People learning to fly radio-controlled aeroplanes need a small trainer that they can launch by throwing, fly from any mown field and put down on the grass without wheels. They crash often, so it must shrug off clumsy landings and keep the turning propeller away from the thrower's hand and the ground. It answers to four channels (ailerons, elevator, rudder and throttle) and steadies itself in gusts. The wing comes off by hand, so that the aeroplane travels across a car's back seat.

It uses the range's existing 2.4 GHz transmitter and its two-cell lithium polymer pack: 7.4 V, 1,000 mAh, 58 × 30 × 16 mm, 48 g, with an XT30 plug and a balance lead. Pupils may tape on a miniature camera.

The maker is a model-aircraft factory. It moulds foam and plastics, casts, forms sheet, machines, cuts flat stock and assembles boards, and it has the usual suppliers of composites, motors, castings, fasteners and electronics.

| Target | Value |
|---|---|
| Yearly volume | 20,000 |
| Span | up to 850 mm |
| Length | up to 600 mm |
| Flying mass with pack and camera | under 250 g, the common registration limit |
| Camera | 15 g |
| Flight time | 15 minutes |
| Stalling speed | up to 8 m/s, an easy throw |
| Static thrust | at least 1.8 N |
| Pull-out | 5 g at flying mass |
| Wing's hold against a sideways pull | 10 N |
| Landing shock | 30 g |
| Air temperature | 5 to 35 °C |
| Factory cost with pack, without transmitter | up to 40 US dollars |

**Design reasoning**

**A throw, a field and 250 grams**

The throw sets the wing. With the camera I allow 215 g, or 2.11 N. At 8 m/s and a lift coefficient of 1.0 that needs 2.11 / (0.5 × 1.225 × 64) = 0.054 m². I draw 0.072 m²: a root chord of 106 mm and a span of 758 mm. The stall then comes at about 6.9 m/s, which leaves something for a poor throw. The length is 536 mm.

The pack holds 7.4 Wh. Fifteen minutes at a mean of 24 W takes 6.0 Wh, so full throttle is for climbing only.

**Keeping the propeller away from hands and grass**

A propeller in the nose is the simplest layout, but it meets the ground first in every bad landing and needs a folding propeller or a wheel. Two small motors on the wing would clear the hand, at the price of a second motor and controller. I put one motor on a pylon behind the wing, pushing, with a slim boom passing under the propeller to the tail. The nose is then free to be soft and to carry the battery, whose weight balances the motor and tail.

The boom limits the propeller. The hub stands at z 107 and the boom's back at z 44, so a 58.5 mm radius leaves about 5 mm. In that small disc I use three blades. Momentum theory asks 20 W of air power for 2.2 N; at 6.5 A the motor takes 48 W, which is a believable ratio. The motor is a bought 1806 outrunner driving directly. It gives 0.0039 N·m per ampere: 0.027 N·m at 7 A and 0.039 N·m at the 10 A limit. A gearbox would add cost and a part to break.

A high thrust line pushes the nose down when the throttle opens. I tilt the axis by 10°, rising aft, so that at the balance point, 103 mm ahead of the hub, the line runs 18 mm lower than a level one would.

The motor stands on a glass-filled nylon cup trapped between the fuselage halves. Two lugs take the torque: 0.039 N·m across 25 mm is 1.6 N on each. Both motor screws can be reached by a long straight driver from the hatch.

**One wing through one slot**

Two wing halves would pack shorter, but they need a joiner, two catches and two plugs, and the joint works loose. A one-piece wing fits the 850 mm limit, so I slide it sideways through the fuselage. A raised band at its middle fills the slot; small foam beads press it 0.2 mm on to its seats. The assembly shows the wing 121 mm short of home, so that the joint can be seen.

A polycarbonate clip under the leading edge holds it. A rigid lug meets the right end of an ABS bar in the fuselage, and a sprung barb closes behind the left end. A fingertip frees it with about 3.5 N. Both aileron servos share one lead, with one plug in the hollow keel under the band.

For the 5 g pull-out, each half wing lifts 5.3 N at about 170 mm, or 0.9 N·m. A carbon tube 4 × 2 mm has a section modulus of 5.9 mm³, so it sees about 150 MPa if it carries everything, well within pultruded carbon. It is 600 mm long, which takes it past the ailerons' outer ends.

**Foam, and what it asks of the shape**

A formed plastic shell would be light, but it cracks and dents. Balsa costs hours of labour. Moulded polypropylene bead foam springs back, and at 20,000 a year the moulds pay. The fuselage is two halves parted on the middle plane, solid but for its bays, so wires, rods, motor and catch bar are laid in before the halves are glued. A 2 mm carbon rod stiffens the boom. Beads need room to fill, so I keep the trailing edges at 3 mm or a little more.

A hinge moulded as a thin foam web would save parts, but its life would hang on a section thinner than one bead. I use 15 die-cut polyester tabs, 0.1 mm thick, glued into sawn slits.

The cost limit decides the small pieces. One horn, one clevis and one plastic-geared servo serve all four surfaces. The battery tray and the canopy's tongue are laser-cut plywood, which needs no tool.

**Moving the surfaces**

I take 20 m/s as the fastest level flight: 75 mm of pitch at 16,000 rpm. The dynamic pressure is 245 Pa. Spread over a whole aileron it makes 0.97 N at 8 mm, under 0.008 N·m; elevator and rudder need less. A servo stalls at 0.06 N·m. Through a 7 mm arm and a horn hole 11.8 mm from the hinge, an aileron gets 0.10 N·m. The rudder's rod pulls at a slant and uses the 9 mm hole, which still leaves about 0.06 N·m.

The rods are 1 mm stainless wire with a Z-bend at the arm and a screwed nylon clevis at the horn. The two tail rods run in nylon tubes, because 280 mm of bare wire would bow under push.

**Leads, air and getting at things**

The speed controller lies on a shelf over the wing and the receiver, with its gyros, on a bridge over the battery; both are reached under the canopy. Motor wires run back through the pylon. Air enters at the chin, passes under the battery tray and over the boards, and leaves through the motor. A fuse small enough to guard the motor would cut off radio and servos together with it. The controller's firmware, which is not part of this design, must limit the motor's current instead, to 10 A. That is no help against a short in the leads, which robs the radio anyway, so a 15 A fuse is soldered to the power socket's plus pin. The motor's 10 A and under 2 A for the 5 V supply leave it whole. The pack's own leads lie ahead of the fuse and have only their cover to guard them: each power lead is wound with polyester cloth tape, to 2.8 mm, before the pack goes in. The thin wires of the balance lead have only their own insulation, so a short there remains a risk until they are sleeved, which isn't in the model yet. Spare packs are wound likewise.

Motor and mount are joined first, and each tail rod is hooked to its servo on the bench. These go into the open halves with tray and bar; then come gluing, tail, boards, propeller, wing, battery and canopy.

**Check**

- Volume: the repeated shapes are moulded, cut, bent, turned or bought; press hours are to be tested.
- Span 758 mm of 850 and length 536 mm of 600: met.
- Mass: 200 g, 215 g with the camera: met with foam of 60 g/L. There are about 1.23 litres of it, so anything much over 85 g/L breaks the limit, and a stiffer wing draws on the same 35 g. The moulded density and the stiffening must be held within it.
- Camera: carried. Taped on at x 420, it moves the balance about 5.6 mm forward. The battery can go only 3 mm aft, so the aeroplane flies a little nose-heavy, at 24 to 25% of the mean chord instead of 30%: safe, but less lively.
- Flight time: 6.0 of 7.4 Wh on paper; the mean power is to be tested.
- Stall, 6.9 m/s: to be tested.
- Thrust, estimated at 2.2 N: to be tested.
- Propeller: about 40 mm above the skids' line, so clear of level ground. The thrower's hand isn't shown to be clear: the disc passes over it on release, down to z 49. A low grip or a delayed throttle must be worked out.
- Control: four channels are wired. Pairing with the transmitter and steadying in gusts rest on the receiver's firmware, which is still to be settled.
- Pull-out: met, at about 150 MPa in the spar, of some 800 that pultruded carbon bears.
- Wing's hold: met. At 10 N the clip's arm sees about 9 MPa of polycarbonate's 60, and its glued foot far less.
- Landing shock: the pack pulls with 14 N on some 860 mm² of glue, which is light at 0.016 MPa. Only the strap's friction keeps the pack from sliding forward, and needs a sum; the nose and belly are to be tested.
- Temperature: to be tested. The motor relies on air drawn through it, and a blocked vent or long full throttle on a hot day is the likeliest way to burn it, so the firmware needs a time limit for full throttle.
- Pack and plug: met. The bay is 84 mm long and at least 34 mm wide at the battery, and 17.5 mm high for its 16.
- Wing off by hand: met, though its lead must be unplugged on the way.
- Cost: not costed; a sum against the 40 dollars is due. The shared servo, horn and clevis, the direct drive and the plywood serve it.

Two more weak spots remain. The solid foam wing is soft in twist: I estimate that the ailerons reverse at 21 to 25 m/s, too near the 20 m/s of level flight to rely on, and within reach of a steep dive. Before release the wing must be made stiffer in twist, yet still slide through its slot, until tests show that the ailerons answer with margin in the steepest dive. That need is missed: the speed of such a dive, the stiffness that it asks for, and the place for more carbon or a stiff skin have still to be worked out, and the model has the soft wing. And pulling the power plug, which lies on the battery under the canopy, is the only hard stop. It lies about 200 mm ahead of the propeller (x 436 against 237), so the printed instructions have it joined last and pulled first, with the other hand on the nose. A stop within reach from outside has yet to be designed.

design.py (build123d, millimetres) builds the pieces and their assembly, and ends with product, the parts list, where each made piece names the folder of its shop programs. Its other words: bodies: what moves as one, the first standing still; joins: how the copies of a body hold; joints: a tree, each at 0 in the pose drawn; stops: copies that meet at the end of a range; loops: pins that close a linkage; cables: drawn only; order: each copy with the way it comes from, and how far; show: about six seconds of the product at work; bends: pressed aside as the other moves; yearly: how many are made in a year; spec: the ratings, loads, sizes and flows of such a product; turn: leaves its place by turning; drives: what moves each axis; tools: tool points with their payload; balances: it walks, flies, swims or balances. Part 1 of 2:

FILE: design.py
"""Four-channel foam pusher trainer. x runs forward from the rudder's top corner, y to the left wing, z up from the belly skid."""
import math
from bisect import bisect
from functools import cache
from itertools import accumulate

from build123d import *


# ---- Fuselage, outside ----
DRAFT = 1.5
POD = [  # x, keel, widest line, nacelle's widest line, back, half width, nacelle's half width, waist between them
    (232, 19.5, 31, 107, 119, 13.5, 12, 10.5),
    (239, 18, 31, 106.5, 121.5, 15.5, 15.5, 11.5),
    (245, 16, 32, 105.5, 122.5, 17, 17, 9.5),
    (252, 15, 33, 104, 121.5, 18, 17.5, 6),
    (260, 14, 35, 101.5, 119, 19, 17.5, 3.5),
    (272, 13, 38, 97, 115, 20.5, 18, 1.5),
    (290, 11.5, 42, 89, 108.5, 22.5, 19, 0.3),
    (310, 10, 45, 80, 102.5, 24.5, 20.5, 0),
    (335, 9, 47, 70, 98.5, 26, 23.5, 0),
    (365, 8, 48, 60, 97, 27, 26.5, 0),
    (400, 8, 48, 55, 95, 27.5, 27.3, 0),
    (430, 9, 47, 52, 90.5, 27, 27, 0),
    (460, 13, 46, 49, 83, 25, 25, 0),
    (490, 21, 44, 46, 71, 21.5, 21.5, 0),
    (512, 27.5, 43, 44, 59.5, 16.5, 16.5, 0),
    (526, 32.5, 42.5, 43, 52, 11, 11, 0),
    (533, 36.5, 42, 42.5, 47.5, 6.5, 6.5, 0),
    (536, 40, 42, 42.5, 44.5, 2.5, 2.5, 0)]
BOOM_END = 70.5
BOOM = [  # x, keel, widest line, back, half width
    (BOOM_END, 28, 35.5, 45, 6), (80, 25, 35, 45.5, 8.5), (100, 22.5, 34, 45.5, 11.5), (130, 21, 33, 45.5, 13.5), (170, 19, 32, 45, 15),
    (210, 17.5, 31, 44, 16), (226, 17, 31, 44, 16.5), (236, 16.9, 31.5, 46, 16.6), (243, 16.8, 32.5, 52, 16.7),
    (249, 16.9, 34, 62, 16.6), (258, 18, 36, 72, 15)]  # it blends up into the pylon
CHIN = [(430, 13, 26, 38, 12), (455, 10, 25, 40, 17), (480, 10, 26, 42, 16.5), (497, 11.5, 27, 42, 13.5), (515, 13.5, 29, 42, 10), (530, 16, 32, 42, 5)]
PROW = [(515, 0, 13.5), (530.5, 0, 35), (505, -9, 15)]  # three points of the chin's right facet
PROW_FLAT = 1.5  # the ridge is taken back so far
BELLY_SKID = [(378, 11, 14, 17, 4), (385, 5, 12, 19, 10), (395, 1, 11, 20, 13), (407, 0, 11, 20, 13.5), (419, 1.5, 11, 20, 12.5), (429, 7, 13, 19, 9), (435, 12.5, 15, 18, 4)]
TAIL_SKID = [(80, 27, 29, 31, 1.5), (85, 18, 26, 31, 4), (93, 12.5, 24, 31, 5.5), (102, 12, 24, 31, 5.5), (111, 16, 24, 30, 5), (119, 23, 26, 29, 2)]
PORT_TAIL, PORT_MOUTH, PORT_R = (466, -17.5, 27), (496, -13, 27), 4.5  # the cone behind each side intake
PORT_X, PORT_D, INTAKE_Z, INTAKE_D = 499, 5, 26.5, 6
SCOOP, SCOOP_D, SCOOP_LEAN = (305.5, 102.5), 11, 17  # air for the motor, on the pylon's back
VENT_X, VENT_D = 343.5, 5.5
PYLON_EDGE = [(243.5, 84), (245.5, 72), (244.5, 58), (239.5, 46.5), (232, 41)]
SILL, CANOPY_FOOT, CANOPY_RAKE, CANOPY_GAP = 56, 400, 39, 0.3  # the canopy's rear face leans back from its foot

# ---- Fuselage, inside: solid foam but for its bays ----
WALL = 7  # round the bays
POD_ROOM = (262, 482)
SHELF = [(269, 78.5), (300, 73), (382, 73)]  # floor of the bay over the wing, which leads air and wires to the motor
BAY = [(388, 18), (440, 18), (472, 15.5)]  # x and half width of the battery's bay
TRAY_Z, PLY, BAY_ROOF = 28.5, 1.5, 47.5
TRAY_TABS, TRAY_TAB_L, TRAY_TAB_HALF = (398, 438), 10, 20  # they lie in slots of the walls
DUCT_X, DUCT_Z, DUCT_HALF, SHAFT_HALF = 372, 19, 9, 5  # air and leads pass under the tray and rise behind the battery
WELL, WELL_Z, WELL_HALF = (281, 317), 24, 8  # under the wing, takes the slack of its lead
LEAD_WAY, LEAD_WAY_H, LEAD_WAY_HALF = [(312, 24), (341, 19.5), (376, 19.5)], 4, 12  # from the well past the tail servos
ARM_ROOM, ARM_ROOM_HALF, ARM_ROOM_ROOF = (-15.5, 11), 16.5, 40  # round the tail servos' arms
DECK_X, DECK_T, NOSE_ROOM_Z, NOSE_ROOM_HALF = 499, 7, 43, 7  # the hatch ends here
NOSE_PAD, NOSE_PAD_T = [(505, 12.3), (513, 6.8), (516.6, 0)], 1.8  # under the canopy's thin front end, let into the deck
PEGS, PEG_D, PEG_H = [(520, 41), (487, 36), (256, 64), (256, 46), (122, 33)], 6, 5  # they locate the halves
BOOM_ROD_AT, BOOM_ROD_FALL, BOOM_ROD_L, BOOM_ROD_D = (108, 0, 27), 2.5, 230, 2  # from the tail to under the wing
MAGNET_X, MAGNET_Y, MAGNET_D, MAGNET_H = 418, 21.5, 4, 2  # a pair in each sill, 4 N each
TONGUE_X, TONGUE_L, TONGUE_W, TONGUE_DROP = 486.5, 18, 8, 1.7  # so far under the deck that the canopy can tip up
CANOPY_TIP, CANOPY_LIFT = 519, 4.5  # it tips about its front end by this angle, and then draws out aft
CANOPY_BOSS, CANOPY_KEY = (413, 440, 12), (432, 12, 5, 4)  # from, to, inner face; place, length, width, depth
GLUE = 0.05

# ---- Wing ----
WING_Z = 55  # the underside is flat
AEROFOIL = [(0.008, 0.36), (0.03, 0.52), (0.08, 0.72), (0.18, 0.91), (0.34, 1), (0.52, 0.91), (0.76, 0.56)]  # back from the leading edge in chords, height in thicknesses
NOSE_HEIGHT, NOSE_UNDER = 0.23, [(0.008, 0.11), (0.03, 0.03), (0.08, 0)]
EDGE = 3  # trailing edge, the least that the foam fills
RIBS = [  # leading edge x, y, z; trailing edge x, y, z; thickness; height of the trailing edge
    (376, 0, 55, 270, 0, 55, 10.2, EDGE), (375.5, 120, 55, 270.5, 120, 55, 10.2, EDGE), (374.5, 200, 55, 271.5, 200, 55, 9.8, EDGE),
    (372, 250, 55, 272, 250, 55, 9.3, EDGE), (366.5, 288, 55, 272.5, 290, 55, 8.5, EDGE), (359.5, 312, 55.1, 272.2, 309, 55.3, 7.8, EDGE),
    (349.5, 334, 56.5, 270.3, 326, 57, 7.1, 3.1), (337, 352, 59.6, 266.9, 340.5, 60, 6.5, 3.3), (322.5, 365, 64, 262.8, 352, 63.8, 6, 3.6),
    (307, 373, 68.8, 258.7, 361, 68, 5.6, 3.9), (291, 377.2, 73.2, 255.1, 367.7, 72, 5.2, 4.1), (276, 378.7, 76.6, 252.2, 372.7, 75.5, 4.8, 4.1),
    (262, 379, 79, 250, 376.3, 78.3, 4.4, 4)]
WING_OUT, WING_DRAW = 121, 170  # how far the wing stands short of home, and how much further it draws straight out
BAND_RIB, BAND_EDGE = (377.7, 54.7, 269.3, 12.1), 3.6  # the raised middle: leading edge, underside, trailing edge, thickness
BAND_HALF, BAND_RAMP = (23.5, 26.5), 4  # at its rear and its front; it runs out into the wing, which leads it into the slot
BAND_FOOT, BAND_FOOT_EDGE = (375.2, 55.3, 270.6, 9.2), 2.3  # where the ramps end, just under the wing's skin
KEEL = [(272, 54.9), (283, 42), (341, 42), (343.5, 54.9)]  # fills the slot where horn and servo arm pass
KEEL_HALF, KEEL_WALL, KEEL_ROOF, KEEL_LEAD_IN = (20, 26), 5, 56.5, 1.5
SLOT_PLAY, SEAT_PLAY = 0.3, 0.05  # over and ahead of the band; under and behind it
GRIP, GRIP_D, GRIP_L = 0.2, 4, 6  # short beads in both mouths of the slot press the band so far, down and aft on its seats
GRIPS = [(AEROFOIL[4], 24.4), (AEROFOIL[6], 20.5), ((0, NOSE_HEIGHT), BAND_HALF[1])]  # place on the section, and y of the mouth
SPAR_X, SPAR_Z, SPAR_D, SPAR_BORE, SPAR_L = 346, 57.2, 4, 2, 600  # sunk in the underside, and longer than the ailerons reach
LEAD_X, LEAD_NOTCH = 334, 4
AILERON_X, AILERON_Z, AILERON_FROM, AILERON_TO, END_GAP = 287, 56.8, 36, 291, 1.2
HINGE_GAP, HINGE_VEE = 0.6, 3  # half the groove, and how its sides lean
TAB_D, TAB_T = 12.5, 0.1
SLIT_D, SLIT_T, SLIT_DEPTH = 16, 0.4, 6.4  # the saw that cuts them, and how far from the hinge's line
CATCH_X, CATCH_HALF, CATCH_LOW, CATCH_WALL, CATCH_FLANGE, CATCH_LEAD_IN = 372.5, 27.8, 48, 1.5, 4.5, 0.6
CLIP_T, CLIP_H, CLIP_FACE, CLIP_Z, CLIP_FOOT = 1.6, 5.4, -0.4, 54.2, 12
CLIP_END, CLIP_ROOT, CLIP_TIP = -37, 15, 40  # y of its right end, and of the arm's root and tip
CLIP_BASE, CLIP_SWEEP, CLIP_LUG = 10, 2.5, 3.5  # the tip is swept back, to find the bar when the wing is held loosely
CLIP_BARB, CLIP_HOOK, CLIP_PLAY = 1.4, 10, 0.35  # barb and bar are undercut, so that a pull draws them together
CLIP_STOP = [(30, 2.8), (CLIP_TIP, CLIP_SWEEP + 4.8)]  # y, and how far behind the arm's line the foam stops a finger

# ---- Tail ----
TAIL_Z, ELEVATOR_X = 36.5, 69.5
TAILPLANE = [  # y, leading edge, trailing edge, thickness
    (0, 108.5, 54, 5), (50, 108, 54, 5), (80, 106.5, 54.5, 5), (98, 102.5, 55, 4.8), (111, 95, 55, 4.6), (119, 85, 55.5, 4.4), (122.5, 77, 56, 4.2), (123.5, 73.5, 58, 4)]
RUDDER_FOOT, RUDDER_RAKE = Vector(62, 0, 44), 27
FIN = [  # z, leading edge, trailing edge, thickness
    (44, 138, 35, 6.4), (48, 132, 34, 6.4), (54, 125.5, 33, 6.2), (66, 115, 30, 6), (82, 101, 25, 5.6), (106, 76, 12.5, 5.2), (120, 61, 2.5, 4.8), (126, 50, 0, 4.6), (129, 37, 3, 4.4), (130, 27, 8, 4.2)]
FIN_TAB = (116, 138, 5, 3.6)  # from, to, depth, thickness
TAIL_KEY = (78, 104, 2, 4)  # a rib under the tailplane centres it in the boom: from, to, depth, width
HINGE_T, FLAT = 3.9, 6  # tail surfaces: thickness at the hinge, and how far their flat faces run on ahead of it
WEDGE = 1  # each face closes by this angle only, which leaves a trailing edge that the foam fills

# ---- Propeller drive ----
THRUST = 10  # the motor's axis rises aft by this angle
HUB = Vector(237, 0, 107)
NACELLE_END = 6  # ahead of the propeller's hub
HUB_D, HUB_L, BORE_D, PITCH, BLADES, BLADE_AT = 11, 6, 5.1, 75, 3, 57
BLADE = [(4, 6, 2.4), (10, 8, 2.1), (18, 11, 1.8), (28, 13, 1.6), (38, 13.2, 1.4), (47, 12, 1.25), (54, 9.5, 1.1), (57, 6.5, 1), (58.5, 3, 0.9)]  # radius, chord, thickness
BLADE_ROOT_ANGLE, BLADE_EDGE = 36, 0.8
SPINNER_D, SPINNER_L, SPINNER_BARREL, SPINNER_TIP, SEAT_CHAMFER = 10, 13.5, 4.5, 2.5, 0.3
SPINNER_THREAD, SPINNER_DRILL, THREAD_MOUTH, TOMMY_D, TOMMY_Z = 7.4, 8.8, 5.6, 1.5, 11.2
BELL_D, MOTOR_H, MOTOR_BASE_D, MOTOR_BASE_T, STATOR_D, STATOR_L = 23, 17, 21, 2.5, 18, 6  # outrunner 1806
STUD_D, STUD_PITCH, STUD_L, MOTOR_SHAFT_D = 5, 0.8, 12, 2  # M5 propeller stud, whose turning tightens the nut
MOTOR_SCREWS, MOTOR_PEGS, MOTOR_PEG = [(0, 6), (0, -6)], [(8, 0), (-8, 0)], (1.5, 1.5)  # M2 at 12 and 16, the 1806 pattern
MOTOR_HOLES = MOTOR_SCREWS + MOTOR_PEGS
DRIVER_WAY = (-8, 2, 8, 100)  # along the motor's axis to its screws: floor, roof, half width, length
WIRE_WAY = (7.5, 3.2)  # height and half width
BEARING_D, BEARING_W, BEARING_AT = 5, 2.5, (1, 11)
MOUNT_D, MOUNT_L, MOUNT_FLOOR, MOUNT_WALL, LUG_HALF, LUG_W = 23, 7, 1.8, 1.2, 13.5, 5

# ---- Servos and linkages ----
SERVO_L, SERVO_W, SERVO_EARS, SERVO_EAR_T, SERVO_UP, SERVO_DOWN, SERVO_AXIS = 20, 8.3, 27, 1, 4.2, 12.5, 4.6  # 4.3 g class
COLLAR_D, COLLAR_H, SPLINE_D, SPLINE_H, SPLINE_TEETH = 7.8, 3, 3.9, 2.5, 20
ARM_Z, ARM_T, ARM_HOLES, ARM_HOLE_D = 10, 1.2, (5, 7, 9), 1.05  # middle of the arm above the ears
AILERON_SERVO = (333, 56)  # x and z of its axis
TAIL_SERVO, POCKET_PLAY = (360, 4.4, 27), 0.1  # its axis and ears; each stands in a pocket of its half
HORN_Y, ELEVATOR_HORN_Y, RUDDER_HORN_Z = 60, 15, 53
HORN_H, HORN_T, HORN_FOOT, HORN_FOOT_W = 10, 1, (-14.5, -2.6), 6
HORN_HOLE_D, HORN_FLARE = 1.45, 15  # the hole widens to both faces, so that the pin can rock without play
HORN_PEGS, HORN_PEG_D, HORN_PEG_L = (-10, -5), 1.6, 3.2
WIRE_D, WIRE_R, Z_BEND, Z_TIP = 1, 1.2, 3.4, 3.5
WIRE_PITCH, WIRE_THREAD = 0.25, 10  # M1: turning the clevis sets neutral, by 2 either way
CLEVIS_D, CLEVIS_L, CLEVIS_GAP, CLEVIS_FORK, CLEVIS_GRIP, CLEVIS_PIN = 4.4, 18, 1.8, 10, 7, 1.4
CLEVIS_BORE = 0.8 * WIRE_D  # the rod forms its own thread in it, to three quarters of the full depth
CLEVIS_BEAD, CLEVIS_LAND, CLEVIS_OPEN = 1.6, 0.6, 0.8  # the pin's bead snaps behind a land in the far tine; each tine is moulded so far open
KEEPER_D, KEEPER_BORE, KEEPER_L, KEEPER_AT = 5.4, 4, 3, 4.5
RUDDER_KNEE, ELEVATOR_KNEE = Vector(176, -6.4, 35.5), Vector(176, 4.6, 32)  # where each tail rod turns out of the boom
RUDDER_EXIT, ELEVATOR_EXIT = 148, 134
TUBE_D, TUBE_BORE, TUBE_L, TUBE_START = 2, 1.2, 135, 41  # ahead of its tube the rod is free to follow the arm's arc
AILERON_RANGE, ELEVATOR_RANGE, RUDDER_RANGE = 20, 18, 25
AILERON_TABS = [48 + 74 * k for k in range(4)]
TABS = {"right": AILERON_TABS, "left": [-y for y in AILERON_TABS], "elevator": [-26, 26, -100, 100], "rudder": [-24, -54, -84]}  # along each hinge, the first beside the horn

# ---- Electrics ----
RECEIVER_SIZE, ESC_SIZE, BOARD_T, BOARD_R, PAD = (40, 22), (46, 22), 0.8, 1.5, (20, 16, 2)
RECEIVER_X, RECEIVER_SEAT, RECEIVER_PLAY = 400, 52.5, 0.3  # it lies level and crosswise in a recess of the bridge over the battery
ESC_X = 357.5  # on the shelf, in the air that the motor draws
SOCKETS, SOCKET_PITCH = {"aileron": (-17, -6.5), "elevator": (17, 6.5), "rudder": (17, -6.5)}, 1.25  # PicoBlade, three pins
THROTTLE_SOCKET, THROTTLE_PITCH = (-17, 4.2), 2  # JST PH, three pins
PLUG_H, THROTTLE_PLUG_H = 5.2, 8
AERIAL_PAD, AERIAL_D = (17.5, 0), 0.5  # through a hole of 0.7
AERIAL = [(*AERIAL_PAD, -0.7), (*AERIAL_PAD, 4.8), (-0.5, -11, 22)]  # a quarter wave, clear of the board
ESC_PADS = {"A": (-15.7, -5.2), "B": (-15.7, 1.7), "C": (-15.7, 8.6), "plus": (17.7, 8.4), "minus": (17.7, -8.4), "lead": (21, -2.5)}
LEAD_PAD_PITCH, CORE_D, MOTOR_WIRE_D, POWER_WIRE_D = 2.9, 0.8, 1.6, 1.8  # 30, 22 and 20 AWG
BULLET_D, BULLET_PIN, BULLET_L, BULLET_CUP, BULLET_Z = 2.6, 2, 8, 3.5, 1.1  # 2 mm bullet plugs
BATTERY_X, BATTERY = 420, (58, 30, 16)  # two cells, 1000 mAh; here the model balances at 30% of the mean chord
STRAP_X, STRAP_W, STRAP_T = 426, 10, 0.8
XT30_AT, XT30_BODY = (436, -7), (5.2, 10.2)  # the XT30 pair hangs on its two leads and lies on the battery
FUSE_D, FUSE_L = 2.8, 7.1  # in its shrink sleeve, behind the socket's plus pin
PACK_LEAD_D = 2.8  # the pack's power leads, wound with cloth tape
BALANCE_AT = (439, 8)
Y_JOINT_X, Y_SOCKET_Y = 320, 3.5
JR_AT, JR_SOCKET, JR_PLUG, JR_DEPTH, JR_PITCH = (308, 8, 47.5), (10.2, 4, 18), (7.9, 2.6, 14), 9, 2.54  # JR servo connector in the keel: its mouth
JR_KEY = 0.6  # the bevels of plug and socket
UP, FORE, LEFT = Vector(0, 0, 1), Vector(1, 0, 0), Vector(0, 1, 0)
BOTTOM = (Align.CENTER, Align.CENTER, Align.MIN)


def tan(degrees):
    return math.tan(math.radians(degrees))


def block(x0, x1, y0, y1, z0, z1):
    return Solid.make_box(abs(x1 - x0), abs(y1 - y0), abs(z1 - z0), Plane((min(x0, x1), min(y0, y1), min(z0, z1))))


def pin(d, start, end):
    start, end = Vector(start), Vector(end)
    return Solid.make_cylinder(d / 2, (end - start).length, Plane(start, z_dir=end - start))


def prism(points, y0, y1):
    """A side-view outline (x, z), drawn from y0 to y1."""
    return Solid.extrude(Face(Wire.make_polygon([(x, y0, z) for x, z in points])), (0, y1 - y0, 0))


def plan(points, z0, z1):
    """A top-view outline (x, y), drawn from z0 to z1."""
    return Solid.extrude(Face(Wire.make_polygon([(x, y, z0) for x, y in points])), (0, 0, z1 - z0))


def mirrored(side):
    """A closed top-view outline from its left side."""
    return [*((x, -y) for x, y in side), *side[::-1]]


def even(rows, count, measure):
    """Rows at even steps, on curves that pass through the given ones and never overshoot them."""
    steps = [math.dist([a[k] for k in measure], [b[k] for k in measure]) for a, b in zip(rows, rows[1:])]
    rates = [[(v - u) / h for u, v in zip(a, b)] for a, b, h in zip(rows, rows[1:], steps)]
    slopes = [rates[0], *([2 * p * q / (p + q) if p * q > 0 else 0 for p, q in zip(a, b)] for a, b in zip(rates, rates[1:])), rates[-1]]
    out = []
    for i in range(count):
        s, k = i * sum(steps) / (count - 1), 0
        while k < len(steps) - 1 and s > steps[k]:
            s, k = s - steps[k], k + 1
        t, h = s / steps[k], steps[k]
        out.append([(1 + 2 * t) * (1 - t) ** 2 * a + t * (1 - t) ** 2 * h * p + t * t * (3 - 2 * t) * b + t * t * (t - 1) * h * q
                    for a, b, p, q in zip(rows[k], rows[k + 1], slopes[k], slopes[k + 1])])
    return out


def both_sides(rows, columns):
    return [[-v if k in columns else v for k, v in enumerate(r)] for r in rows[:0:-1]] + list(rows)


# ======== Where the drives and linkages lie ========
MOTOR_AXIS = Vector(-1, 0, tan(THRUST)).normalized()  # aft
MOTOR_FOOT = HUB_L / 2 + MOTOR_H  # the motor's mounting face, ahead of the hub


def on_motor_axis(ahead):
    """z aft along the shaft, x upward and y across the aircraft, so far ahead of the propeller's hub."""
    return Plane(HUB - MOTOR_AXIS * ahead, x_dir=LEFT.cross(MOTOR_AXIS), z_dir=MOTOR_AXIS)


# Each hinge: origin on its line, in the middle of the thickness; x forward, and z out of a face.
AILERON_HINGE = Plane((AILERON_X, 0, AILERON_Z), x_dir=FORE, z_dir=-UP)
ELEVATOR_HINGE = Plane((ELEVATOR_X, 0, TAIL_Z), x_dir=FORE, z_dir=-UP)
RUDDER_AXIS = Vector(-tan(RUDDER_RAKE), 0, 1).normalized()
RUDDER_FORE = LEFT.cross(RUDDER_AXIS)
RUDDER_HINGE = Plane(RUDDER_FOOT, x_dir=RUDDER_FORE, z_dir=LEFT)
HINGES = {"right": AILERON_HINGE, "left": AILERON_HINGE, "elevator": ELEVATOR_HINGE, "rudder": RUDDER_HINGE}
BOOM_ROD = Plane(BOOM_ROD_AT, z_dir=(1, 0, -tan(BOOM_ROD_FALL)))


def rudder_line(z):
    return RUDDER_FOOT.X - (z - RUDDER_FOOT.Z) * tan(RUDDER_RAKE)


def rudder_horn_seat():
    """On the rudder's right face, with the blade in line with the rod."""
    out = (-LEFT - RUDDER_FORE * tan(WEDGE)).normalized()
    at = Vector(rudder_line(RUDDER_HORN_Z), -HINGE_T / 2, RUDDER_HORN_Z) - (RUDDER_FORE - LEFT * tan(WEDGE))
    way = RUDDER_KNEE - at
    return Plane(at, x_dir=way - out * way.dot(out), z_dir=out)


HORN_SEATS = {"right": AILERON_HINGE.shift_origin((AILERON_X, -HORN_Y, AILERON_Z)).offset(AILERON_Z - WING_Z),
              "left": AILERON_HINGE.shift_origin((AILERON_X, HORN_Y, AILERON_Z)).offset(AILERON_Z - WING_Z),
              "elevator": Plane((ELEVATOR_X, ELEVATOR_HORN_Y, TAIL_Z - HINGE_T / 2), x_dir=(1, 0, -tan(WEDGE)), z_dir=(-tan(WEDGE), 0, -1)), "rudder": rudder_horn_seat()}
HORN_PIN = {name: seat.from_local_coords((0, 0, HORN_H)) for name, seat in HORN_SEATS.items()}
AILERON_EARS = HORN_Y - Z_BEND / 2 - ARM_Z
SERVO_SEATS = {"right": Plane((AILERON_SERVO[0], -AILERON_EARS, AILERON_SERVO[1]), x_dir=FORE, z_dir=-LEFT),
               "left": Plane((AILERON_SERVO[0], AILERON_EARS, AILERON_SERVO[1]), x_dir=FORE, z_dir=LEFT),
               "elevator": Plane(TAIL_SERVO, x_dir=FORE, z_dir=UP), "rudder": Plane(Vector(TAIL_SERVO) - LEFT * 2 * TAIL_SERVO[1], x_dir=FORE, z_dir=UP)}
ARM_WAYS = {"right": (-UP, ARM_HOLES[1]), "left": (-UP, ARM_HOLES[1]), "elevator": (LEFT, ARM_HOLES[1]), "rudder": (-LEFT, ARM_HOLES[2])}  # and the hole in use
ARM_SEATS = {name: Plane(seat.origin, x_dir=ARM_WAYS[name][0], z_dir=seat.z_dir) for name, seat in SERVO_SEATS.items()}
ARM_PIN = {name: seat.from_local_coords((ARM_WAYS[name][1], 0, ARM_Z)) for name, seat in ARM_SEATS.items()}
KNEES = {"elevator": ELEVATOR_KNEE, "rudder": RUDDER_KNEE}
ROD_START = {name: ARM_PIN[name] + seat.z_dir * Z_BEND / 2 * (-1 if name in KNEES else 1) for name, seat in SERVO_SEATS.items()}  # the tail's rods leave under their arms


def clevis_seat(name):
    """Origin in the horn's hole, x along the rod, y along the pin."""
    way = (KNEES.get(name, ROD_START[name]) - HORN_PIN[name]).normalized()
    return Plane(HORN_PIN[name], x_dir=way, z_dir=way.cross(HORN_SEATS[name].y_dir))


def aileron_rod_seat(name):
    return Plane(ARM_PIN[name], x_dir=HORN_PIN[name] - ROD_START[name], z_dir=SERVO_SEATS[name].z_dir)


def tube_seat(name):
    way = (KNEES[name] - ROD_START[name]).normalized()
    return Plane(ROD_START[name] + way * TUBE_START, z_dir=way)


# ======== Fuselage ========
def frame(x, keel, low, high, back, w, wt, waist, full, count):
    """Points of the right side's outline at x, from the keel to the back, at even steps."""
    lean, turns = tan(DRAFT), [k * math.pi / 120 for k in range(61)]
    fine = [(w * math.sin(t) ** (2 / full), low - (low - keel - lean * w * math.sin(t)) * abs(math.cos(t)) ** (2 / full)) for t in turns]
    for s in (k / 60 for k in range(1, 60)):
        neck = (1 - math.exp(-(s / 0.2) ** 2)) * (1 - math.exp(-((1 - s) / 0.2) ** 2))
        fine.append((w + (wt - w) * s * s * (3 - 2 * s) - waist * neck, low + (high - low) * s))
    fine += [(wt * math.cos(t), high + (back - high - lean * wt * math.cos(t)) * math.sin(t)) for t in turns]
    fine = [Vector(x, -y, z) for y, z in fine]
    run = [0, *accumulate((b - a).length for a, b in zip(fine, fine[1:]))]
    spots = [(bisect(run, s := run[-1] * k / count) - 1, s) for k in range(1, count)]
    return [fine[0], *(fine[i] + (fine[i + 1] - fine[i]) * ((s - run[i]) / (run[i + 1] - run[i])) for i, s in spots), fine[-1]]


def full_rows(rows):
    return [r if len(r) == 8 else (r[0], r[1], r[2], r[2] + 0.1, r[3], r[4], r[4], 0) for r in rows]


def hull(rows, stations, points, full=2.4, past=0.5):
    """The right half of a body lofted along x. It runs a little past the middle plane, where it is trimmed."""
    wires = []
    for row in even(full_rows(rows), stations, (0, 4, 5, 7)):
        line = [p + LEFT * past * (1 + p.Y / row[5]) for p in frame(*row, full, points)]
        step = (line[1] - line[0]).length
        side = Edge.make_spline(line, [Vector(0, way * step, tan(DRAFT) * step) for way in (-1, 1)], parameters=list(range(points + 1)), scale=False)
        wires.append(Wire([side, Edge.make_line(line[-1], line[0])]))
    return Solid.make_loft(wires)


def hollow(rows, ends):
    """The rows of the room that lies one wall inside a hull, between two values of x."""
    fine, out = even(full_rows(rows), round((rows[-1][0] - rows[0][0]) / 2) + 1, (0,)), []
    for before, r, after in zip(fine, fine[1:], fine[2:]):
        wall = [WALL * math.hypot(1, (b - a) / (after[0] - before[0])) for a, b in zip(before, after)]
        if ends[0] - 1 < r[0] < ends[1] + 1:
            out.append((r[0], r[1] + wall[1], r[2], r[3], r[4] - wall[4], r[5] - wall[5], r[6] - wall[6], 1.15 * r[7] + wall[7] - WALL))
    return out


@cache
def fuselage_skin():
    """Right half of pod, pylon, boom, chin and skids, with the canopy still on it."""
    end = on_motor_axis(NACELLE_END)
    top, foot = (end.from_local_coords((k, -30, 0)) for k in (25, -17))
    edge = [foot, *(Vector(x, -30, z) for x, z in PYLON_EDGE)]
    behind = Wire([Edge.make_line(top, foot), Edge.make_spline(edge), *Wire.make_polygon([edge[-1], (225, -30, edge[-1].Z), (225, -30, top.Z), top], close=False).edges()])
    a, b, c = map(Vector, PROW)
    tail, mouth = Vector(PORT_TAIL), Vector(PORT_MOUTH)
    with BuildPart(mode=Mode.PRIVATE) as chin:
        add(hull(CHIN, 10, 10, 3))
        split(bisect_by=Plane(a, z_dir=(b - a).cross(c - a)), keep=Keep.BOTTOM)
        split(bisect_by=Plane(a, z_dir=LEFT.cross(b - a)).offset(-PROW_FLAT), keep=Keep.BOTTOM)
    with BuildPart() as skin:
        add(hull(POD, 64, 22))
        add(Solid.extrude(Face(behind), (0, 40, 0)), mode=Mode.SUBTRACT)
        add(hull(BOOM, 40, 12, past=0.7))
        add(chin.part)
        add([hull(BELLY_SKID, 12, 10, 2.8, past=0.3), hull(TAIL_SKID, 12, 10, 2.8, past=0.3)])
        add(Solid.make_cone(1.5, PORT_R, (mouth - tail).length, Plane(tail, x_dir=LEFT - (mouth - tail) * (mouth - tail).Y / (mouth - tail).length ** 2, z_dir=mouth - tail)))
        split(bisect_by=Plane.XZ, keep=Keep.TOP)
    return skin.part


@cache
def pod_room():
    return hull(hollow(POD, POD_ROOM), 44, 20, 2.3, past=1)


def canopy_face(z):
    return CANOPY_FOOT - (z - SILL) * tan(CANOPY_RAKE)


def canopy_cut(gap=0.0):
    """All that lies over the sill and ahead of the canopy's rear face."""
    return prism([(CANOPY_FOOT + gap, SILL), (560, SILL), (560, SILL + 70), (canopy_face(SILL + 70) + gap, SILL + 70)], -60, 60)


def nose_pad(play=0.0):
    side = [Vector(x + play, y + play * (y > 0), SILL - NOSE_PAD_T - play) for x, y in NOSE_PAD]
    front = [*side, *(Vector(p.X, -p.Y, p.Z) for p in side[-2::-1])]
    rear = [Vector(DECK_X - 2 - play, p.Y, p.Z) for p in (front[-1], front[0])]
    return Solid.extrude(Face(Wire([Edge.make_spline(front), *Wire.make_polygon([front[-1], *rear, front[0]], close=False).edges()])), (0, 0, NOSE_PAD_T + 2 * play))


def rod_way(a, b, x0, x1, side, half, inward):
    """A groove along the rod a-b from x0 to x1, open to the middle plane or to the outside. All are drawn on the right half."""
    wires = []
    for x in (x0, x1):
        p = a + (b - a) * ((x - a.X) / (b.X - a.X))
        floor, mouth = (-abs(p.Y) - side, 1) if inward else (-abs(p.Y) + side, -20)
        flare = tan(1 if inward else 3) * abs(mouth - floor)
        wires.append(Wire.make_polygon([(x, floor, p.Z - half), (x, floor, p.Z + half), (x, mouth, p.Z + half + flare), (x, mouth, p.Z - half - flare)]))
    return Solid.make_loft(wires, ruled=True)


@cache
def fuselage_outside():
    """The right half as the mould's cavity shapes it: the skin without the canopy, with the seats of the tail."""
    with BuildPart() as half:
        add(fuselage_skin())
        add([canopy_cut(), prism([(60, RUDDER_FOOT.Z), (FIN[0][1] + 1, RUDDER_FOOT.Z), (FIN[0][1] + 21, 46), (60, 46)], -20, 1)], mode=Mode.SUBTRACT)
        add(nose_pad(0.2), mode=Mode.SUBTRACT)
    return half.part


def magnet_slot():
    """Round about the right magnet, and drawn out toward the seam."""
    with BuildPart(mode=Mode.PRIVATE) as slot:
        with BuildSketch(Plane.XY.offset(SILL - MAGNET_H)):
            with Locations((MAGNET_X, 5 - MAGNET_Y)):
                SlotCenterToCenter(10, MAGNET_D + 2 * GLUE, rotation=90)
        extrude(amount=MAGNET_H + 0.5)
    return slot.part


def wing_slot():
    """The band's section, with the beads that grip it; below it the way for keel, horn and clip; and the seat of the catch bar's web."""
    lead, low, trail, thick = BAND_RIB
    ledge, front, play = low - SEAT_PLAY, CATCH_X - CLIP_FOOT - 1, SLOT_PLAY + SEAT_PLAY
    (x0, _), (x1, floor), (x2, _), _ = KEEL
    with BuildPart(mode=Mode.PRIVATE) as section:
        extrude(Face(rib(lead + SLOT_PLAY, -40, ledge, trail - SEAT_PLAY, -40, ledge, thick + play, BAND_EDGE + play)), amount=41, dir=LEFT)
        for (u, h), mouth in GRIPS:
            centre = on_rib((lead, 0, low, trail, 0, low, thick, BAND_EDGE), u, h) + (UP if u else FORE) * (GRIP_D / 2 - GRIP)
            add(pin(GRIP_D, centre - LEFT * 41, centre - LEFT * (mouth - GRIP_L)), mode=Mode.SUBTRACT)
    return [section.part,
            prism([(x0 - 1.4, low + 1), (x1 - 0.4, floor - SEAT_PLAY), (x2 + 0.4, floor - SEAT_PLAY), (x2 + 3, CATCH_LOW), (CATCH_X + CATCH_WALL, CATCH_LOW),
                   (CATCH_X + CATCH_WALL, ledge - CATCH_WALL), (CATCH_X + CATCH_FLANGE, ledge - CATCH_WALL), (CATCH_X + CATCH_FLANGE, low + 2.5), (front, low + 3)], -40, 1),
            block(CATCH_X, CATCH_X + CATCH_FLANGE, -CATCH_WALL / 2 - GLUE, 1, CATCH_LOW, ledge - 1)]


def bays():
    """The rooms with straight walls, from the well under the wing to the nose."""
    (rear, half), *_, (front, _) = BAY
    side = lambda rows: [*((x, -y) for x, y in rows), (rows[-1][0], 1), (rows[0][0], 1)]
    length, width = (size / 2 + RECEIVER_PLAY for size in RECEIVER_SIZE)
    x, y, z = TAIL_SERVO
    case, ear, wall = x + SERVO_AXIS - SERVO_L, (SERVO_EARS - SERVO_L) / 2 + POCKET_PLAY, -y - SERVO_W / 2 - POCKET_PLAY
    with BuildPart(mode=Mode.PRIVATE) as rooms:
        add(plan(side(BAY), TRAY_Z, BAY_ROOF))
        add(plan(side([(RECEIVER_X + width, half), *BAY[1:]]), BAY_ROOF, SILL + 1))  # hatch
        add(block(RECEIVER_X - width, RECEIVER_X + width, -length, 1, RECEIVER_SEAT, SILL + 5))
        add([block(tab - TRAY_TAB_L / 2 - GLUE, tab + TRAY_TAB_L / 2 + GLUE, -TRAY_TAB_HALF - 0.3, 1, TRAY_Z, TRAY_Z + PLY + GLUE) for tab in TRAY_TABS])
        add(block(STRAP_X - STRAP_W / 2 - 0.5, STRAP_X + STRAP_W / 2 + 0.5, -half, 1, TRAY_Z - 2, TRAY_Z))
        add(block(DUCT_X, front, -DUCT_HALF, 1, DUCT_Z, TRAY_Z))
        add(block(SHELF[-1][0], rear + 1, -SHAFT_HALF, 1, TRAY_Z, SILL + 2))
        add(block(front, DECK_X, -NOSE_ROOM_HALF, 1, NOSE_ROOM_Z, SILL + 1))
        add(block(DECK_X, TONGUE_X + TONGUE_L + 1.5, -TONGUE_W / 2 - 0.5, 1, NOSE_ROOM_Z, SILL - DECK_T))
        add(prism([*LEAD_WAY, *((u, v + LEAD_WAY_H) for u, v in LEAD_WAY[::-1])], -LEAD_WAY_HALF, 1))
        add(block(*WELL, -WELL_HALF, 1, WELL_Z, KEEL[1][1] + 1))
        add(block(case - POCKET_PLAY, x + SERVO_AXIS + POCKET_PLAY, wall, 1, z - SERVO_DOWN - POCKET_PLAY, z + SERVO_UP + POCKET_PLAY))
        add(block(case - ear, x + SERVO_AXIS + ear, wall, 1, z - POCKET_PLAY, z + SERVO_EAR_T + POCKET_PLAY))
        add(block(*(x + end for end in ARM_ROOM), -ARM_ROOM_HALF, 1, z + SERVO_UP + POCKET_PLAY, ARM_ROOM_ROOF))
    return rooms.part


def tail_key(play=0.0):
    """The rib under the tailplane; with play its groove, which is open aft."""
    x0, x1, depth, width = TAIL_KEY
    return block(BOOM_END - 1 if play else x0, x1 + play, -width / 2 - play, width / 2 + play, TAIL_Z - HINGE_T / 2 - depth - play, TAIL_Z)


@cache
def fuselage_rooms():
    """What the mould's core leaves open in either half, in sets that don't touch each other. Slot and air holes apart."""
    (rear, floor), *_, (front, _) = SHELF
    with BuildPart(mode=Mode.PRIVATE) as pod:
        add(pod_room())
        add(prism([*SHELF, (front, SILL + 0.5), (CANOPY_FOOT + 2, SILL + 0.5), (CANOPY_FOOT + 2, 125), (rear, 125)], -30, 5), mode=Mode.INTERSECT)
    foot, scoop = on_motor_axis(MOTOR_FOOT), Vector(SCOOP[0], 0, SCOOP[1])
    along = lambda d, z0, z1: pin(d, foot.from_local_coords((0, 0, z0)), foot.from_local_coords((0, 0, z1)))
    lean = Vector(tan(SCOOP_LEAN), 0, 1)
    tab_from, tab_to, tab_depth, tab_t = FIN_TAB
    section, way, web = wing_slot()
    tailplane = foil(lambda x, h: Vector(x, -20, TAIL_Z + h * (1 + GLUE / 2)), TAILPLANE[0][1] + GLUE, ELEVATOR_X, *TAILPLANE[0][2:])
    return [[*pod.solids(), Solid.extrude(Face(tailplane), (0, 21, 0)), along(BELL_D + 2.6, 0, MOTOR_H + 2),
             block(tab_from - GLUE, tab_to + GLUE, -tab_t / 2 - GLUE, 1, RUDDER_FOOT.Z - tab_depth - 0.3, 50)],
            [section, along(MOUNT_D + 2 * GLUE, -MOUNT_L - GLUE, 1), pin(SCOOP_D, scoop - lean * 12, scoop + lean * 5), pin(VENT_D, (VENT_X, 0, 86), (VENT_X, 0, 102)),
             pin(INTAKE_D, (BAY[-1][0] - 2, 0, INTAKE_Z), (528, 0, INTAKE_Z)), magnet_slot(), tail_key(GLUE),
             pin(BOOM_ROD_D + 2 * GLUE, BOOM_ROD.offset(-0.5).origin, BOOM_ROD.offset(BOOM_ROD_L + 0.5).origin)],
            [way, along(MOUNT_D - 5, -MOUNT_L - 7, -MOUNT_L + 1), pin(PORT_D, (PORT_X, -20, INTAKE_Z), (PORT_X, 1, INTAKE_Z)),
             foot * block(-23.5, -9, -WIRE_WAY[1], 1, -1, 3.5)],  # the motor's wires drop into the pylon
            [web, foot * block(-LUG_W / 2 - GLUE, LUG_W / 2 + GLUE, -LUG_HALF - GLUE, 1, -MOUNT_L - GLUE, GLUE),
             block(foot.origin.X - 7, rear + 3, -WIRE_WAY[1] - 0.3, 1, floor + 0.3, floor + WIRE_WAY[0])],  # and run forward under the mount
            [bays(), foot * block(*DRIVER_WAY[:2], -DRIVER_WAY[2], 1, -DRIVER_WAY[3], -MOUNT_L - 8)]]


@cache
def fuselage_half():
    with BuildPart() as half:
        add(fuselage_outside())
        for rooms in fuselage_rooms():
            add(rooms, mode=Mode.SUBTRACT)
    return half.part


def rod_ways(name):
    """The groove for guide tube and rod, and the rod's way out of the boom: two from the inside, one from the outside."""
    knee, out = KNEES[name], RUDDER_EXIT if name == "rudder" else ELEVATOR_EXIT
    return [rod_way(ROD_START[name], knee, knee.X + 6, TAIL_SERVO[0] + ARM_ROOM[0] + 2, TUBE_D / 2 + GLUE, TUBE_D / 2 + GLUE, True),
            rod_way(knee, HORN_PIN[name], out - 6, knee.X + 7, 1.3, 1.2, True), rod_way(knee, HORN_PIN[name], 86, out, 1.1, 1, False)]


def peg(x, z, play=0.0):
    return Solid.make_cone(PEG_D / 2 + play, PEG_D / 2 - 0.3 + play, PEG_H + 4 * play, Plane((x, 0, z), z_dir=LEFT))


@cache
def make_fuselage_right():
    groove, inner, outer = rod_ways("rudder")
    with BuildPart() as half:
        add(fuselage_half())
        add([groove, outer], mode=Mode.SUBTRACT)
        add(inner, mode=Mode.SUBTRACT)
        add([peg(*p) for p in PEGS])
    return half.part


@cache
def make_fuselage_left():
    groove, inner, outer = rod_ways("elevator")
    with BuildPart() as half:
        add(fuselage_half())
        add([groove, outer], mode=Mode.SUBTRACT)
        add(inner, mode=Mode.SUBTRACT)
        mirror(about=Plane.XZ, mode=Mode.REPLACE)
        add([peg(*p, GLUE) for p in PEGS], mode=Mode.SUBTRACT)
    return half.part


@cache
def canopy_outside():
    with BuildPart() as shell:
        add(fuselage_skin())
        add(canopy_cut(CANOPY_GAP), mode=Mode.INTERSECT)
        mirror(about=Plane.XZ)
    return shell.part


@cache
def make_canopy():
    boss_from, boss_to, boss_y = CANOPY_BOSS
    key_x, key_l, key_w, key_depth = CANOPY_KEY
    tongue_top = SILL - DECK_T - TONGUE_DROP
    with BuildPart(mode=Mode.PRIVATE) as room:
        add(pod_room())
        add(block(360, POD_ROOM[1] - 4, -40, 0, SILL - 1, 110), mode=Mode.INTERSECT)
        add(block(boss_from, boss_to, -40, -boss_y, SILL - 2, 110), mode=Mode.SUBTRACT)  # leaves a boss for magnet and key
        mirror(about=Plane.XZ)
    with BuildPart() as canopy:
        add(canopy_outside())
        add(room.part, mode=Mode.SUBTRACT)
        add(nose_pad())
        with BuildSketch(Plane.XY.offset(tongue_top)):  # boss of the tongue
            with Locations((TONGUE_X + 5.5, 0)):
                RectangleRounded(11, TONGUE_W, 1.5)
        extrude(amount=SILL + 1 - tongue_top, taper=-2)
        with BuildSketch(Plane.XY.offset(SILL)):  # keys inside the sill
            with Locations(*((key_x, side * (BAY[0][1] - 0.2 - key_w / 2)) for side in (-1, 1))):
                RectangleRounded(key_l, key_w, 1)
        extrude(amount=-key_depth, taper=5)
        with Locations((MAGNET_X, -MAGNET_Y, SILL), (MAGNET_X, MAGNET_Y, SILL)):
            Cylinder(MAGNET_D / 2 + GLUE, MAGNET_H + GLUE, align=BOTTOM, mode=Mode.SUBTRACT)
    return canopy.part


def make_canopy_tongue():
    with BuildPart() as tongue:
        with BuildSketch():
            RectangleRounded(TONGUE_L, TONGUE_W, 2)
        extrude(amount=PLY)
    return tongue.part


def make_magnet():
    with BuildPart() as magnet:
        Cylinder(MAGNET_D / 2, MAGNET_H, align=BOTTOM)
        chamfer(magnet.edges().filter_by(GeomType.CIRCLE), 0.15)
    return magnet.part


def make_boom_rod():
    with BuildPart() as rod:
        Cylinder(BOOM_ROD_D / 2, BOOM_ROD_L, align=BOTTOM)
    return rod.part


def make_battery_tray():
    """The floor of the bay, which also ties the nose to the wing's saddle. Its tabs place it in both halves."""
    rear, front = BAY[0][0], BAY[-1][0]
    with BuildPart() as tray:
        with BuildSketch():
            with Locations(((rear + front) / 2, 0)):
                RectangleRounded(front - rear - 1, BATTERY[1], 2)
                with GridLocations(25, 0, 3, 1):  # air rises through them
                    RectangleRounded(16, 14, 3, mode=Mode.SUBTRACT)
            with Locations(*((x, side * (TRAY_TAB_HALF - 4)) for x in TRAY_TABS for side in (-1, 1))):
                RectangleRounded(TRAY_TAB_L, 8, 1)
        extrude(amount=PLY)
    return tray.part


# ======== Wing ========
def on_rib(row, u, h):
    """A point of a section's top, so many chords back and thicknesses up; the aerofoil is raised aft to the trailing edge's height."""
    front, rear, (thick, edge) = Vector(*row[:3]), Vector(*row[3:6]), row[6:]
    return front + (rear - front) * u + UP * (h * thick + max(edge - 0.25 * thick, 0) * u * u)


def rib(*row):
    """The wing's section in the upright plane through a leading and a trailing point."""
    rear = Vector(*row[3:6])
    top = [on_rib(row, u, h) for u, h in AEROFOIL[::-1]]
    bottom = [on_rib((*row[:7], 0), u, h) for u, h in [(0, NOSE_HEIGHT), *NOSE_UNDER]]
    spots = [-1, *(-math.sqrt(u) for u, _ in AEROFOIL[::-1]), 0, *(math.sqrt(u) for u, _ in NOSE_UNDER)]
    line = Edge.make_spline([rear + UP * row[7], *top, *bottom], parameters=spots)
    return Wire([line, Edge.make_line(bottom[-1], rear), Edge.make_line(rear, rear + UP * row[7])])


def wing_ribs():
    """Sections that close up toward the tips, where the wing turns most."""
    fine = even(both_sides(RIBS, (1, 4)), 2001, (0, 1, 2))
    return [fine[1000 + round(1000 * (0.85 * math.sin(k * math.pi / 56) + 0.15 * k / 28))] for k in range(-28, 29)]


@cache
def wing_skin():
    return Solid.make_loft([rib(*r) for r in wing_ribs()])


def behind_hinge(name, edge, y0, y1):
    """All that lies behind one side of a hinge's groove: edge is 1 for the fixed side, -1 for the moving one. The groove widens to both faces."""
    near, far = edge * HINGE_GAP, edge * (HINGE_GAP + 10 * tan(HINGE_VEE))
    return HINGES[name] * prism([(far, 10), (near, 0), (far, -10), (-60, -10), (-60, 10)], y0, y1)


def slits(name, edge):
    """Where the hinge's tabs are let into its fixed (1) or moving (-1) edge."""
    x = edge * (SLIT_DEPTH - SLIT_D / 2)
    return [HINGES[name] * pin(SLIT_D, (x, y, -SLIT_T / 2), (x, y, SLIT_T / 2)) for y in TABS[name]]


def slit(blank, *hinges):
    with BuildPart() as piece:
        add(blank)
        add([cut for name, edge in hinges for cut in slits(name, edge)], mode=Mode.SUBTRACT)
    return piece.part


def peg_holes(name):
    seat = HORN_SEATS[name]
    way = LEFT if name == "rudder" else UP
    return [pin(HORN_PEG_D + 2 * GLUE, p - way * 6, p + way * 6) for p in (seat.from_local_coords((x, 0, -HORN_PEG_L / 2)) for x in HORN_PEGS)]


def servo_pocket(name):
    """Open to the underside: case, ears, and room for the arm."""
    seat, play = SERVO_SEATS[name], POCKET_PLAY
    x, y, z = seat.origin
    way, rear, top = seat.z_dir.Y, x + SERVO_AXIS - SERVO_L, z + SERVO_W / 2
    ear = (SERVO_EARS - SERVO_L) / 2 + play
    case = block(rear - play, x + SERVO_AXIS + play, y - way * (SERVO_DOWN + play), y + way * (SERVO_UP + play), 45, top)
    return case.fuse(block(rear - ear, x + SERVO_AXIS + ear, y - way * 0.3, y + way * (SERVO_EAR_T + 0.3), 45, top),
                     block(x - 8.5, x + SERVO_AXIS + play, y, y + way * (ARM_Z + 3), 45, top)).clean()


def band_rib(side, ramp):
    """The band's full section at one end, or the foot of its ramp there."""
    (lead, low, trail, thick), edge = (BAND_FOOT, BAND_FOOT_EDGE) if ramp else (BAND_RIB, BAND_EDGE)
    rear, front = (side * (half + ramp) for half in BAND_HALF)
    return rib(lead, front, low, trail, rear, low, thick, edge)


@cache
def wing_moulding():
    low = BAND_RIB[1]
    (x0, _), (x1, floor), (x2, _), (x3, _) = KEEL
    keel_side = lambda ends, less=0: [(x, KEEL_HALF[0] + (KEEL_HALF[1] - KEEL_HALF[0]) * (x - x0) / (x3 - x0) - less) for x in ends]
    jr_x, jr_y, jr_z = JR_AT
    with BuildPart(mode=Mode.PRIVATE) as keel:
        with BuildSketch(Plane.XY.offset(low + 0.2)):
            Polygon(*mirrored(keel_side((x0 - 1, x3 + 1))), align=None)
        extrude(amount=floor - low - 1, taper=DRAFT)
        add(prism(KEEL, -40, 40), mode=Mode.INTERSECT)
        chamfer(keel.edges().group_by(Axis.Z)[0].sort_by(SortBy.LENGTH)[-2:], KEEL_LEAD_IN)
    with BuildPart() as wing:
        add(wing_skin())
        add(Solid.make_loft([band_rib(-1, BAND_RAMP), band_rib(-1, 0), band_rib(1, 0), band_rib(1, BAND_RAMP)], ruled=True))
        add(keel.part)
        with BuildSketch(Plane.XY.offset(WING_Z + 2)):  # a stop behind the clip's arm
            face = [(CATCH_X + CLIP_FACE - CLIP_T - give, y) for y, give in CLIP_STOP]
            Polygon(*face, *((face[-1][0] - 5, y) for _, y in face[::-1]), align=None)
        extrude(amount=CLIP_Z - CLIP_H - WING_Z - 2, taper=1)
        with BuildSketch(Plane.XY.offset(floor - 1)):  # the keel is hollow, and holds the leads
            Polygon(*mirrored(keel_side((x1 + KEEL_WALL, x2 - KEEL_WALL), KEEL_WALL)), align=None)
        extrude(amount=KEEL_ROOF - floor + 1, taper=DRAFT, mode=Mode.SUBTRACT)
        with BuildSketch(Plane.XY.offset(jr_z + JR_SOCKET[1] / 2)):  # a pad holds the wing's socket where fingers reach its plug
            with Locations((jr_x, jr_y - JR_SOCKET[2] / 2)):
                RectangleRounded(JR_SOCKET[0], JR_SOCKET[2] - 2, 1)
        extrude(amount=KEEL_ROOF - jr_z, taper=-DRAFT)
        add(prism([(jr_x - 8, floor - 1), (jr_x - 5, jr_z + 2.5), (jr_x + 5, jr_z + 2.5), (jr_x + 8, floor - 1)], jr_y + 2, 30), mode=Mode.SUBTRACT)  # its lead leaves here
        add(block(LEAD_X - LEAD_NOTCH / 2, LEAD_X + LEAD_NOTCH / 2, -AILERON_EARS, AILERON_EARS, floor - 1, KEEL_ROOF), mode=Mode.SUBTRACT)
        with BuildSketch(Plane.XZ):
            with Locations((SPAR_X, SPAR_Z - 2)):
                SlotCenterToCenter(4, SPAR_D + 2 * GLUE, rotation=90)
        extrude(amount=SPAR_L / 2 + 0.5, both=True, mode=Mode.SUBTRACT)
        add(block(CATCH_X + CLIP_FACE - CLIP_FOOT - GLUE, CATCH_X + CLIP_FACE + GLUE, CLIP_END - GLUE, CLIP_ROOT + GLUE, CLIP_Z, CLIP_Z + CLIP_T), mode=Mode.SUBTRACT)  # the clip's foot is let in
        add([servo_pocket("left"), servo_pocket("right")], mode=Mode.SUBTRACT)
        add([behind_hinge("right", 1, side * (AILERON_FROM - END_GAP), side * (AILERON_TO + END_GAP)) for side in (-1, 1)], mode=Mode.SUBTRACT)
    return wing.part


def make_wing():
    return slit(wing_moulding(), ("right", 1), ("left", 1))

def aileron_moulding(name):
    side = 1 if name == "right" else -1
    with BuildPart() as aileron:
        add(wing_skin())
        add(behind_hinge(name, -1, side * AILERON_FROM, side * AILERON_TO), mode=Mode.INTERSECT)
        add(peg_holes(name), mode=Mode.SUBTRACT)
    return aileron.part


def make_aileron_right():
    return slit(aileron_moulding("right"), ("right", -1))


def make_aileron_left():
    return slit(aileron_moulding("left"), ("left", -1))


def make_hinge():
    """Polyester film, faced with a fleece that takes glue. It bends across its middle."""
    with BuildPart() as tab:
        with BuildSketch():
            Circle(TAB_D / 2)
        extrude(amount=TAB_T)
    return tab.part


def make_spar():
    with BuildPart() as spar:
        with BuildSketch():
            Circle(SPAR_D / 2)
            Circle(SPAR_BORE / 2, mode=Mode.SUBTRACT)
        extrude(amount=SPAR_L / 2, both=True)
    return spar.part


def make_wing_clip():
    """Glued into the band. As its rigid lug meets the catch bar's right end, the arm's barb springs out behind the left one; a fingertip presses the arm back.
    Origin: underside of the foot, at the bar's face."""
    face, back, grip, heel = CLIP_FACE, CLIP_FACE - CLIP_T, CATCH_HALF + CLIP_PLAY, CLIP_ROOT - CLIP_BASE
    with BuildPart() as clip:
        with BuildSketch():
            Polygon((back, heel), (face, heel), (face, grip), (CLIP_BARB, grip - (CLIP_BARB - face) * tan(CLIP_HOOK)), (CLIP_BARB, grip + 1),
                    (face - CLIP_SWEEP, CLIP_TIP), (back - CLIP_SWEEP, CLIP_TIP), (back, grip + 1), align=None)
            with Locations((face, CLIP_ROOT), (face, heel + CLIP_T)):  # ribs hold the arm's root
                Rectangle(CLIP_FOOT / 2, CLIP_T, align=(Align.MAX, Align.MAX))
            with Locations((CATCH_WALL, -CATCH_HALF)):  # the lug, and a buttress behind it
                Rectangle(CLIP_FOOT / 2, CLIP_T, align=(Align.MAX, Align.MAX))
            with Locations((face, CLIP_END)):
                Rectangle(CLIP_T, -CLIP_END - CATCH_HALF, align=(Align.MAX, Align.MIN))
        extrude(amount=-CLIP_H, taper=0.6)
        with BuildSketch():  # the lug's gusset
            Polygon((back, -CATCH_HALF), (back, CLIP_END), (face, CLIP_END), (CLIP_LUG, -CATCH_HALF - CLIP_T), (CLIP_LUG, -CATCH_HALF), align=None)
        extrude(amount=-CLIP_T)
        with BuildSketch():
            with Locations((face, CLIP_END)):
                Rectangle(CLIP_FOOT, CLIP_ROOT - CLIP_END, align=(Align.MAX, Align.MIN))
        extrude(amount=CLIP_T)
    return clip.part


def make_catch_bar():
    """An angle across the slot's front, which also carries the leading edge. Its web lies in the seam of the halves. Origin: top of the rear face."""
    deep, lead_in = BAND_RIB[1] - SEAT_PLAY - CATCH_LOW, CATCH_LEAD_IN
    outline = lambda width: [(0, 2 * lead_in - CATCH_HALF), (lead_in, -CATCH_HALF), (width, -CATCH_HALF), (width, CATCH_HALF - width * tan(CLIP_HOOK)), (0, CATCH_HALF)]
    with BuildPart() as bar:
        with BuildSketch():
            Polygon(*outline(CATCH_FLANGE), align=None)
        extrude(amount=-CATCH_WALL)
        with BuildSketch(Plane.XY.offset(-CATCH_WALL)):
            Polygon(*outline(CATCH_WALL), align=None)
            Rectangle(CATCH_FLANGE, CATCH_WALL, align=(Align.MIN, Align.CENTER))
        extrude(amount=CATCH_WALL - deep, taper=0.6)
        with BuildSketch(Plane.YZ):  # the band rides up on the right end
            Polygon((-CATCH_HALF, -lead_in), (3 * lead_in - CATCH_HALF, 0), (-CATCH_HALF, 0), align=None)
        extrude(amount=CATCH_FLANGE, mode=Mode.SUBTRACT)
    return bar.part


# ======== Tail ========
def foil(place, lead, hinge, trail, thick, rake=0):
    """A tail surface's section: a round nose, then two flat faces that close toward the trailing edge. place(x, across) gives the point."""
    half = lambda x: HINGE_T / 2 + (x - hinge) * tan(WEDGE) * math.cos(math.radians(rake))
    run = FLAT / math.cos(math.radians(rake))
    start = hinge + run * math.tanh(((lead - hinge) / run - 0.5) / 2)
    crown = max(thick / 2, half(start))
    shape = [(0.35, half(start) + 0.9 * (crown - half(start))), (0.62, 0.97 * crown), (0.86, 0.8 * crown), (0.97, 0.46 * crown)]
    side = lambda s: [place(start, s * half(start)), *(place(start + u * (lead - start), s * h) for u, h in shape)]
    spots = [1, *(math.sqrt(1 - u) for u, _ in shape)]
    nose = Edge.make_spline([*side(1), place(lead, 0), *side(-1)[::-1]], parameters=[*(-s for s in spots), 0, *spots[::-1]])
    return Wire([nose, *Wire.make_polygon([side(-1)[0], place(trail, -half(trail)), place(trail, half(trail)), side(1)[0]], close=False).edges()])


@cache
def tailplane_skin():
    return Solid.make_loft([foil(lambda x, h: Vector(x, y, TAIL_Z + h), lead, ELEVATOR_X, trail, t) for y, lead, trail, t in even(both_sides(TAILPLANE, (0,)), 37, (0, 1))])


@cache
def fin_skin():
    return Solid.make_loft([foil(lambda x, h: Vector(x, h, z), lead, rudder_line(z), trail, t, RUDDER_RAKE) for z, lead, trail, t in even(FIN, 22, (0, 1))])


def tailplane_moulding():
    with BuildPart() as tailplane:
        add(tailplane_skin())
        add(tail_key())
        add(behind_hinge("elevator", 1, -130, 130), mode=Mode.SUBTRACT)
    return tailplane.part


def make_tailplane():
    return slit(tailplane_moulding(), ("elevator", 1))


def elevator_moulding():
    with BuildPart() as elevator:
        add(tailplane_skin())
        add(behind_hinge("elevator", -1, -130, 130), mode=Mode.INTERSECT)
        add(peg_holes("elevator"), mode=Mode.SUBTRACT)
    return elevator.part


def make_elevator():
    return slit(elevator_moulding(), ("elevator", -1))


def fin_moulding():
    x0, x1, depth, thick = FIN_TAB
    with BuildPart() as fin:
        add(fin_skin())
        add(behind_hinge("rudder", 1, -130, 130), mode=Mode.SUBTRACT)
        add(block(x0, x1, -thick / 2, thick / 2, RUDDER_FOOT.Z - depth, RUDDER_FOOT.Z))
    return fin.part


def make_fin():
    return slit(fin_moulding(), ("rudder", 1))


def rudder_moulding():
    with BuildPart() as rudder:
        add(fin_skin())
        add(behind_hinge("rudder", -1, -130, 130), mode=Mode.INTERSECT)
        add([prism([(30, 40), (66, 40), (66, 44.5), (30, 48.5)], -5, 5), *peg_holes("rudder")], mode=Mode.SUBTRACT)  # clear of the raised elevator
    return rudder.part


def make_rudder():
    return slit(rudder_moulding(), ("rudder", -1))


# ======== Propeller drive ========
def blade_stations(count=16):
    """Each station of the blade along +x: its plane (x along the chord toward the leading edge, y toward the flat rear face), chord and thickness."""
    out = []
    for r, chord, thick in even(BLADE, count, (0, 1)):
        lean = math.radians(BLADE_ROOT_ANGLE) * math.tanh(math.atan(PITCH / (2 * math.pi * r)) / math.radians(BLADE_ROOT_ANGLE) * 1.1)
        out.append((Plane((r, 0, 0), x_dir=(0, math.cos(lean), -math.sin(lean)), z_dir=FORE), chord, thick))
    return out


def make_propeller():
    sections = []
    for plane, chord, thick in blade_stations():
        nose, tail, face = chord / 2, -chord / 2, BLADE_EDGE / 2
        at = lambda u, v: plane.from_local_coords((u, v, 0))
        edge = lambda u, way: at(u, 0) + UP * way * face
        back = Edge.make_spline([edge(nose, -1), at(0.3 * chord, face - 0.9 * thick), at(0.05 * chord, face - thick), at(-0.25 * chord, -0.5 * thick), edge(tail, -1)], parameters=[0, 0.2, 0.45, 0.75, 1])
        sections.append(Wire([back, *Wire.make_polygon([edge(tail, -1), edge(tail, 1), edge(nose, 1), edge(nose, -1)], close=False).edges()]))
    with BuildPart() as propeller:
        Cylinder(HUB_D / 2, HUB_L, rotation=(0, 0, 60))
        with PolarLocations(0, BLADES):
            add(Solid.make_loft(sections))
        Hole(BORE_D / 2)
    return propeller.part


def spinner_outline():
    """Radius of the ogive's arc, and radius and height of the ogive's end at the tip's ball."""
    r, tip = SPINNER_D / 2, SPINNER_TIP
    rise = SPINNER_L - tip - SPINNER_BARREL
    big = (rise ** 2 + r ** 2 - tip ** 2) / (2 * (r - tip))
    turn = math.asin(rise / (big - tip))
    return big, (r - big + big * math.cos(turn), SPINNER_BARREL + big * math.sin(turn))


def make_spinner_nut():
    r, (big, shoulder), drill = SPINNER_D / 2, spinner_outline(), (STUD_D - STUD_PITCH) / 2
    with BuildPart() as nut:
        with BuildSketch(Plane.XZ):
            with BuildLine():
                Polyline((0, SPINNER_L), (0, SPINNER_DRILL + drill / tan(70)), (drill, SPINNER_DRILL), (drill, SPINNER_THREAD), (STUD_D / 2, SPINNER_THREAD),
                         (STUD_D / 2, (THREAD_MOUTH - STUD_D) / 2), (THREAD_MOUTH / 2, 0), (r - SEAT_CHAMFER, 0), (r, SEAT_CHAMFER), (r, SPINNER_BARREL))
                RadiusArc((r, SPINNER_BARREL), shoulder, -big)
                RadiusArc(shoulder, (0, SPINNER_L), -SPINNER_TIP)
            make_face()
        revolve(axis=Axis.Z)
        add(pin(TOMMY_D, (-6, 0, TOMMY_Z), (6, 0, TOMMY_Z)), mode=Mode.SUBTRACT)
    return nut.part
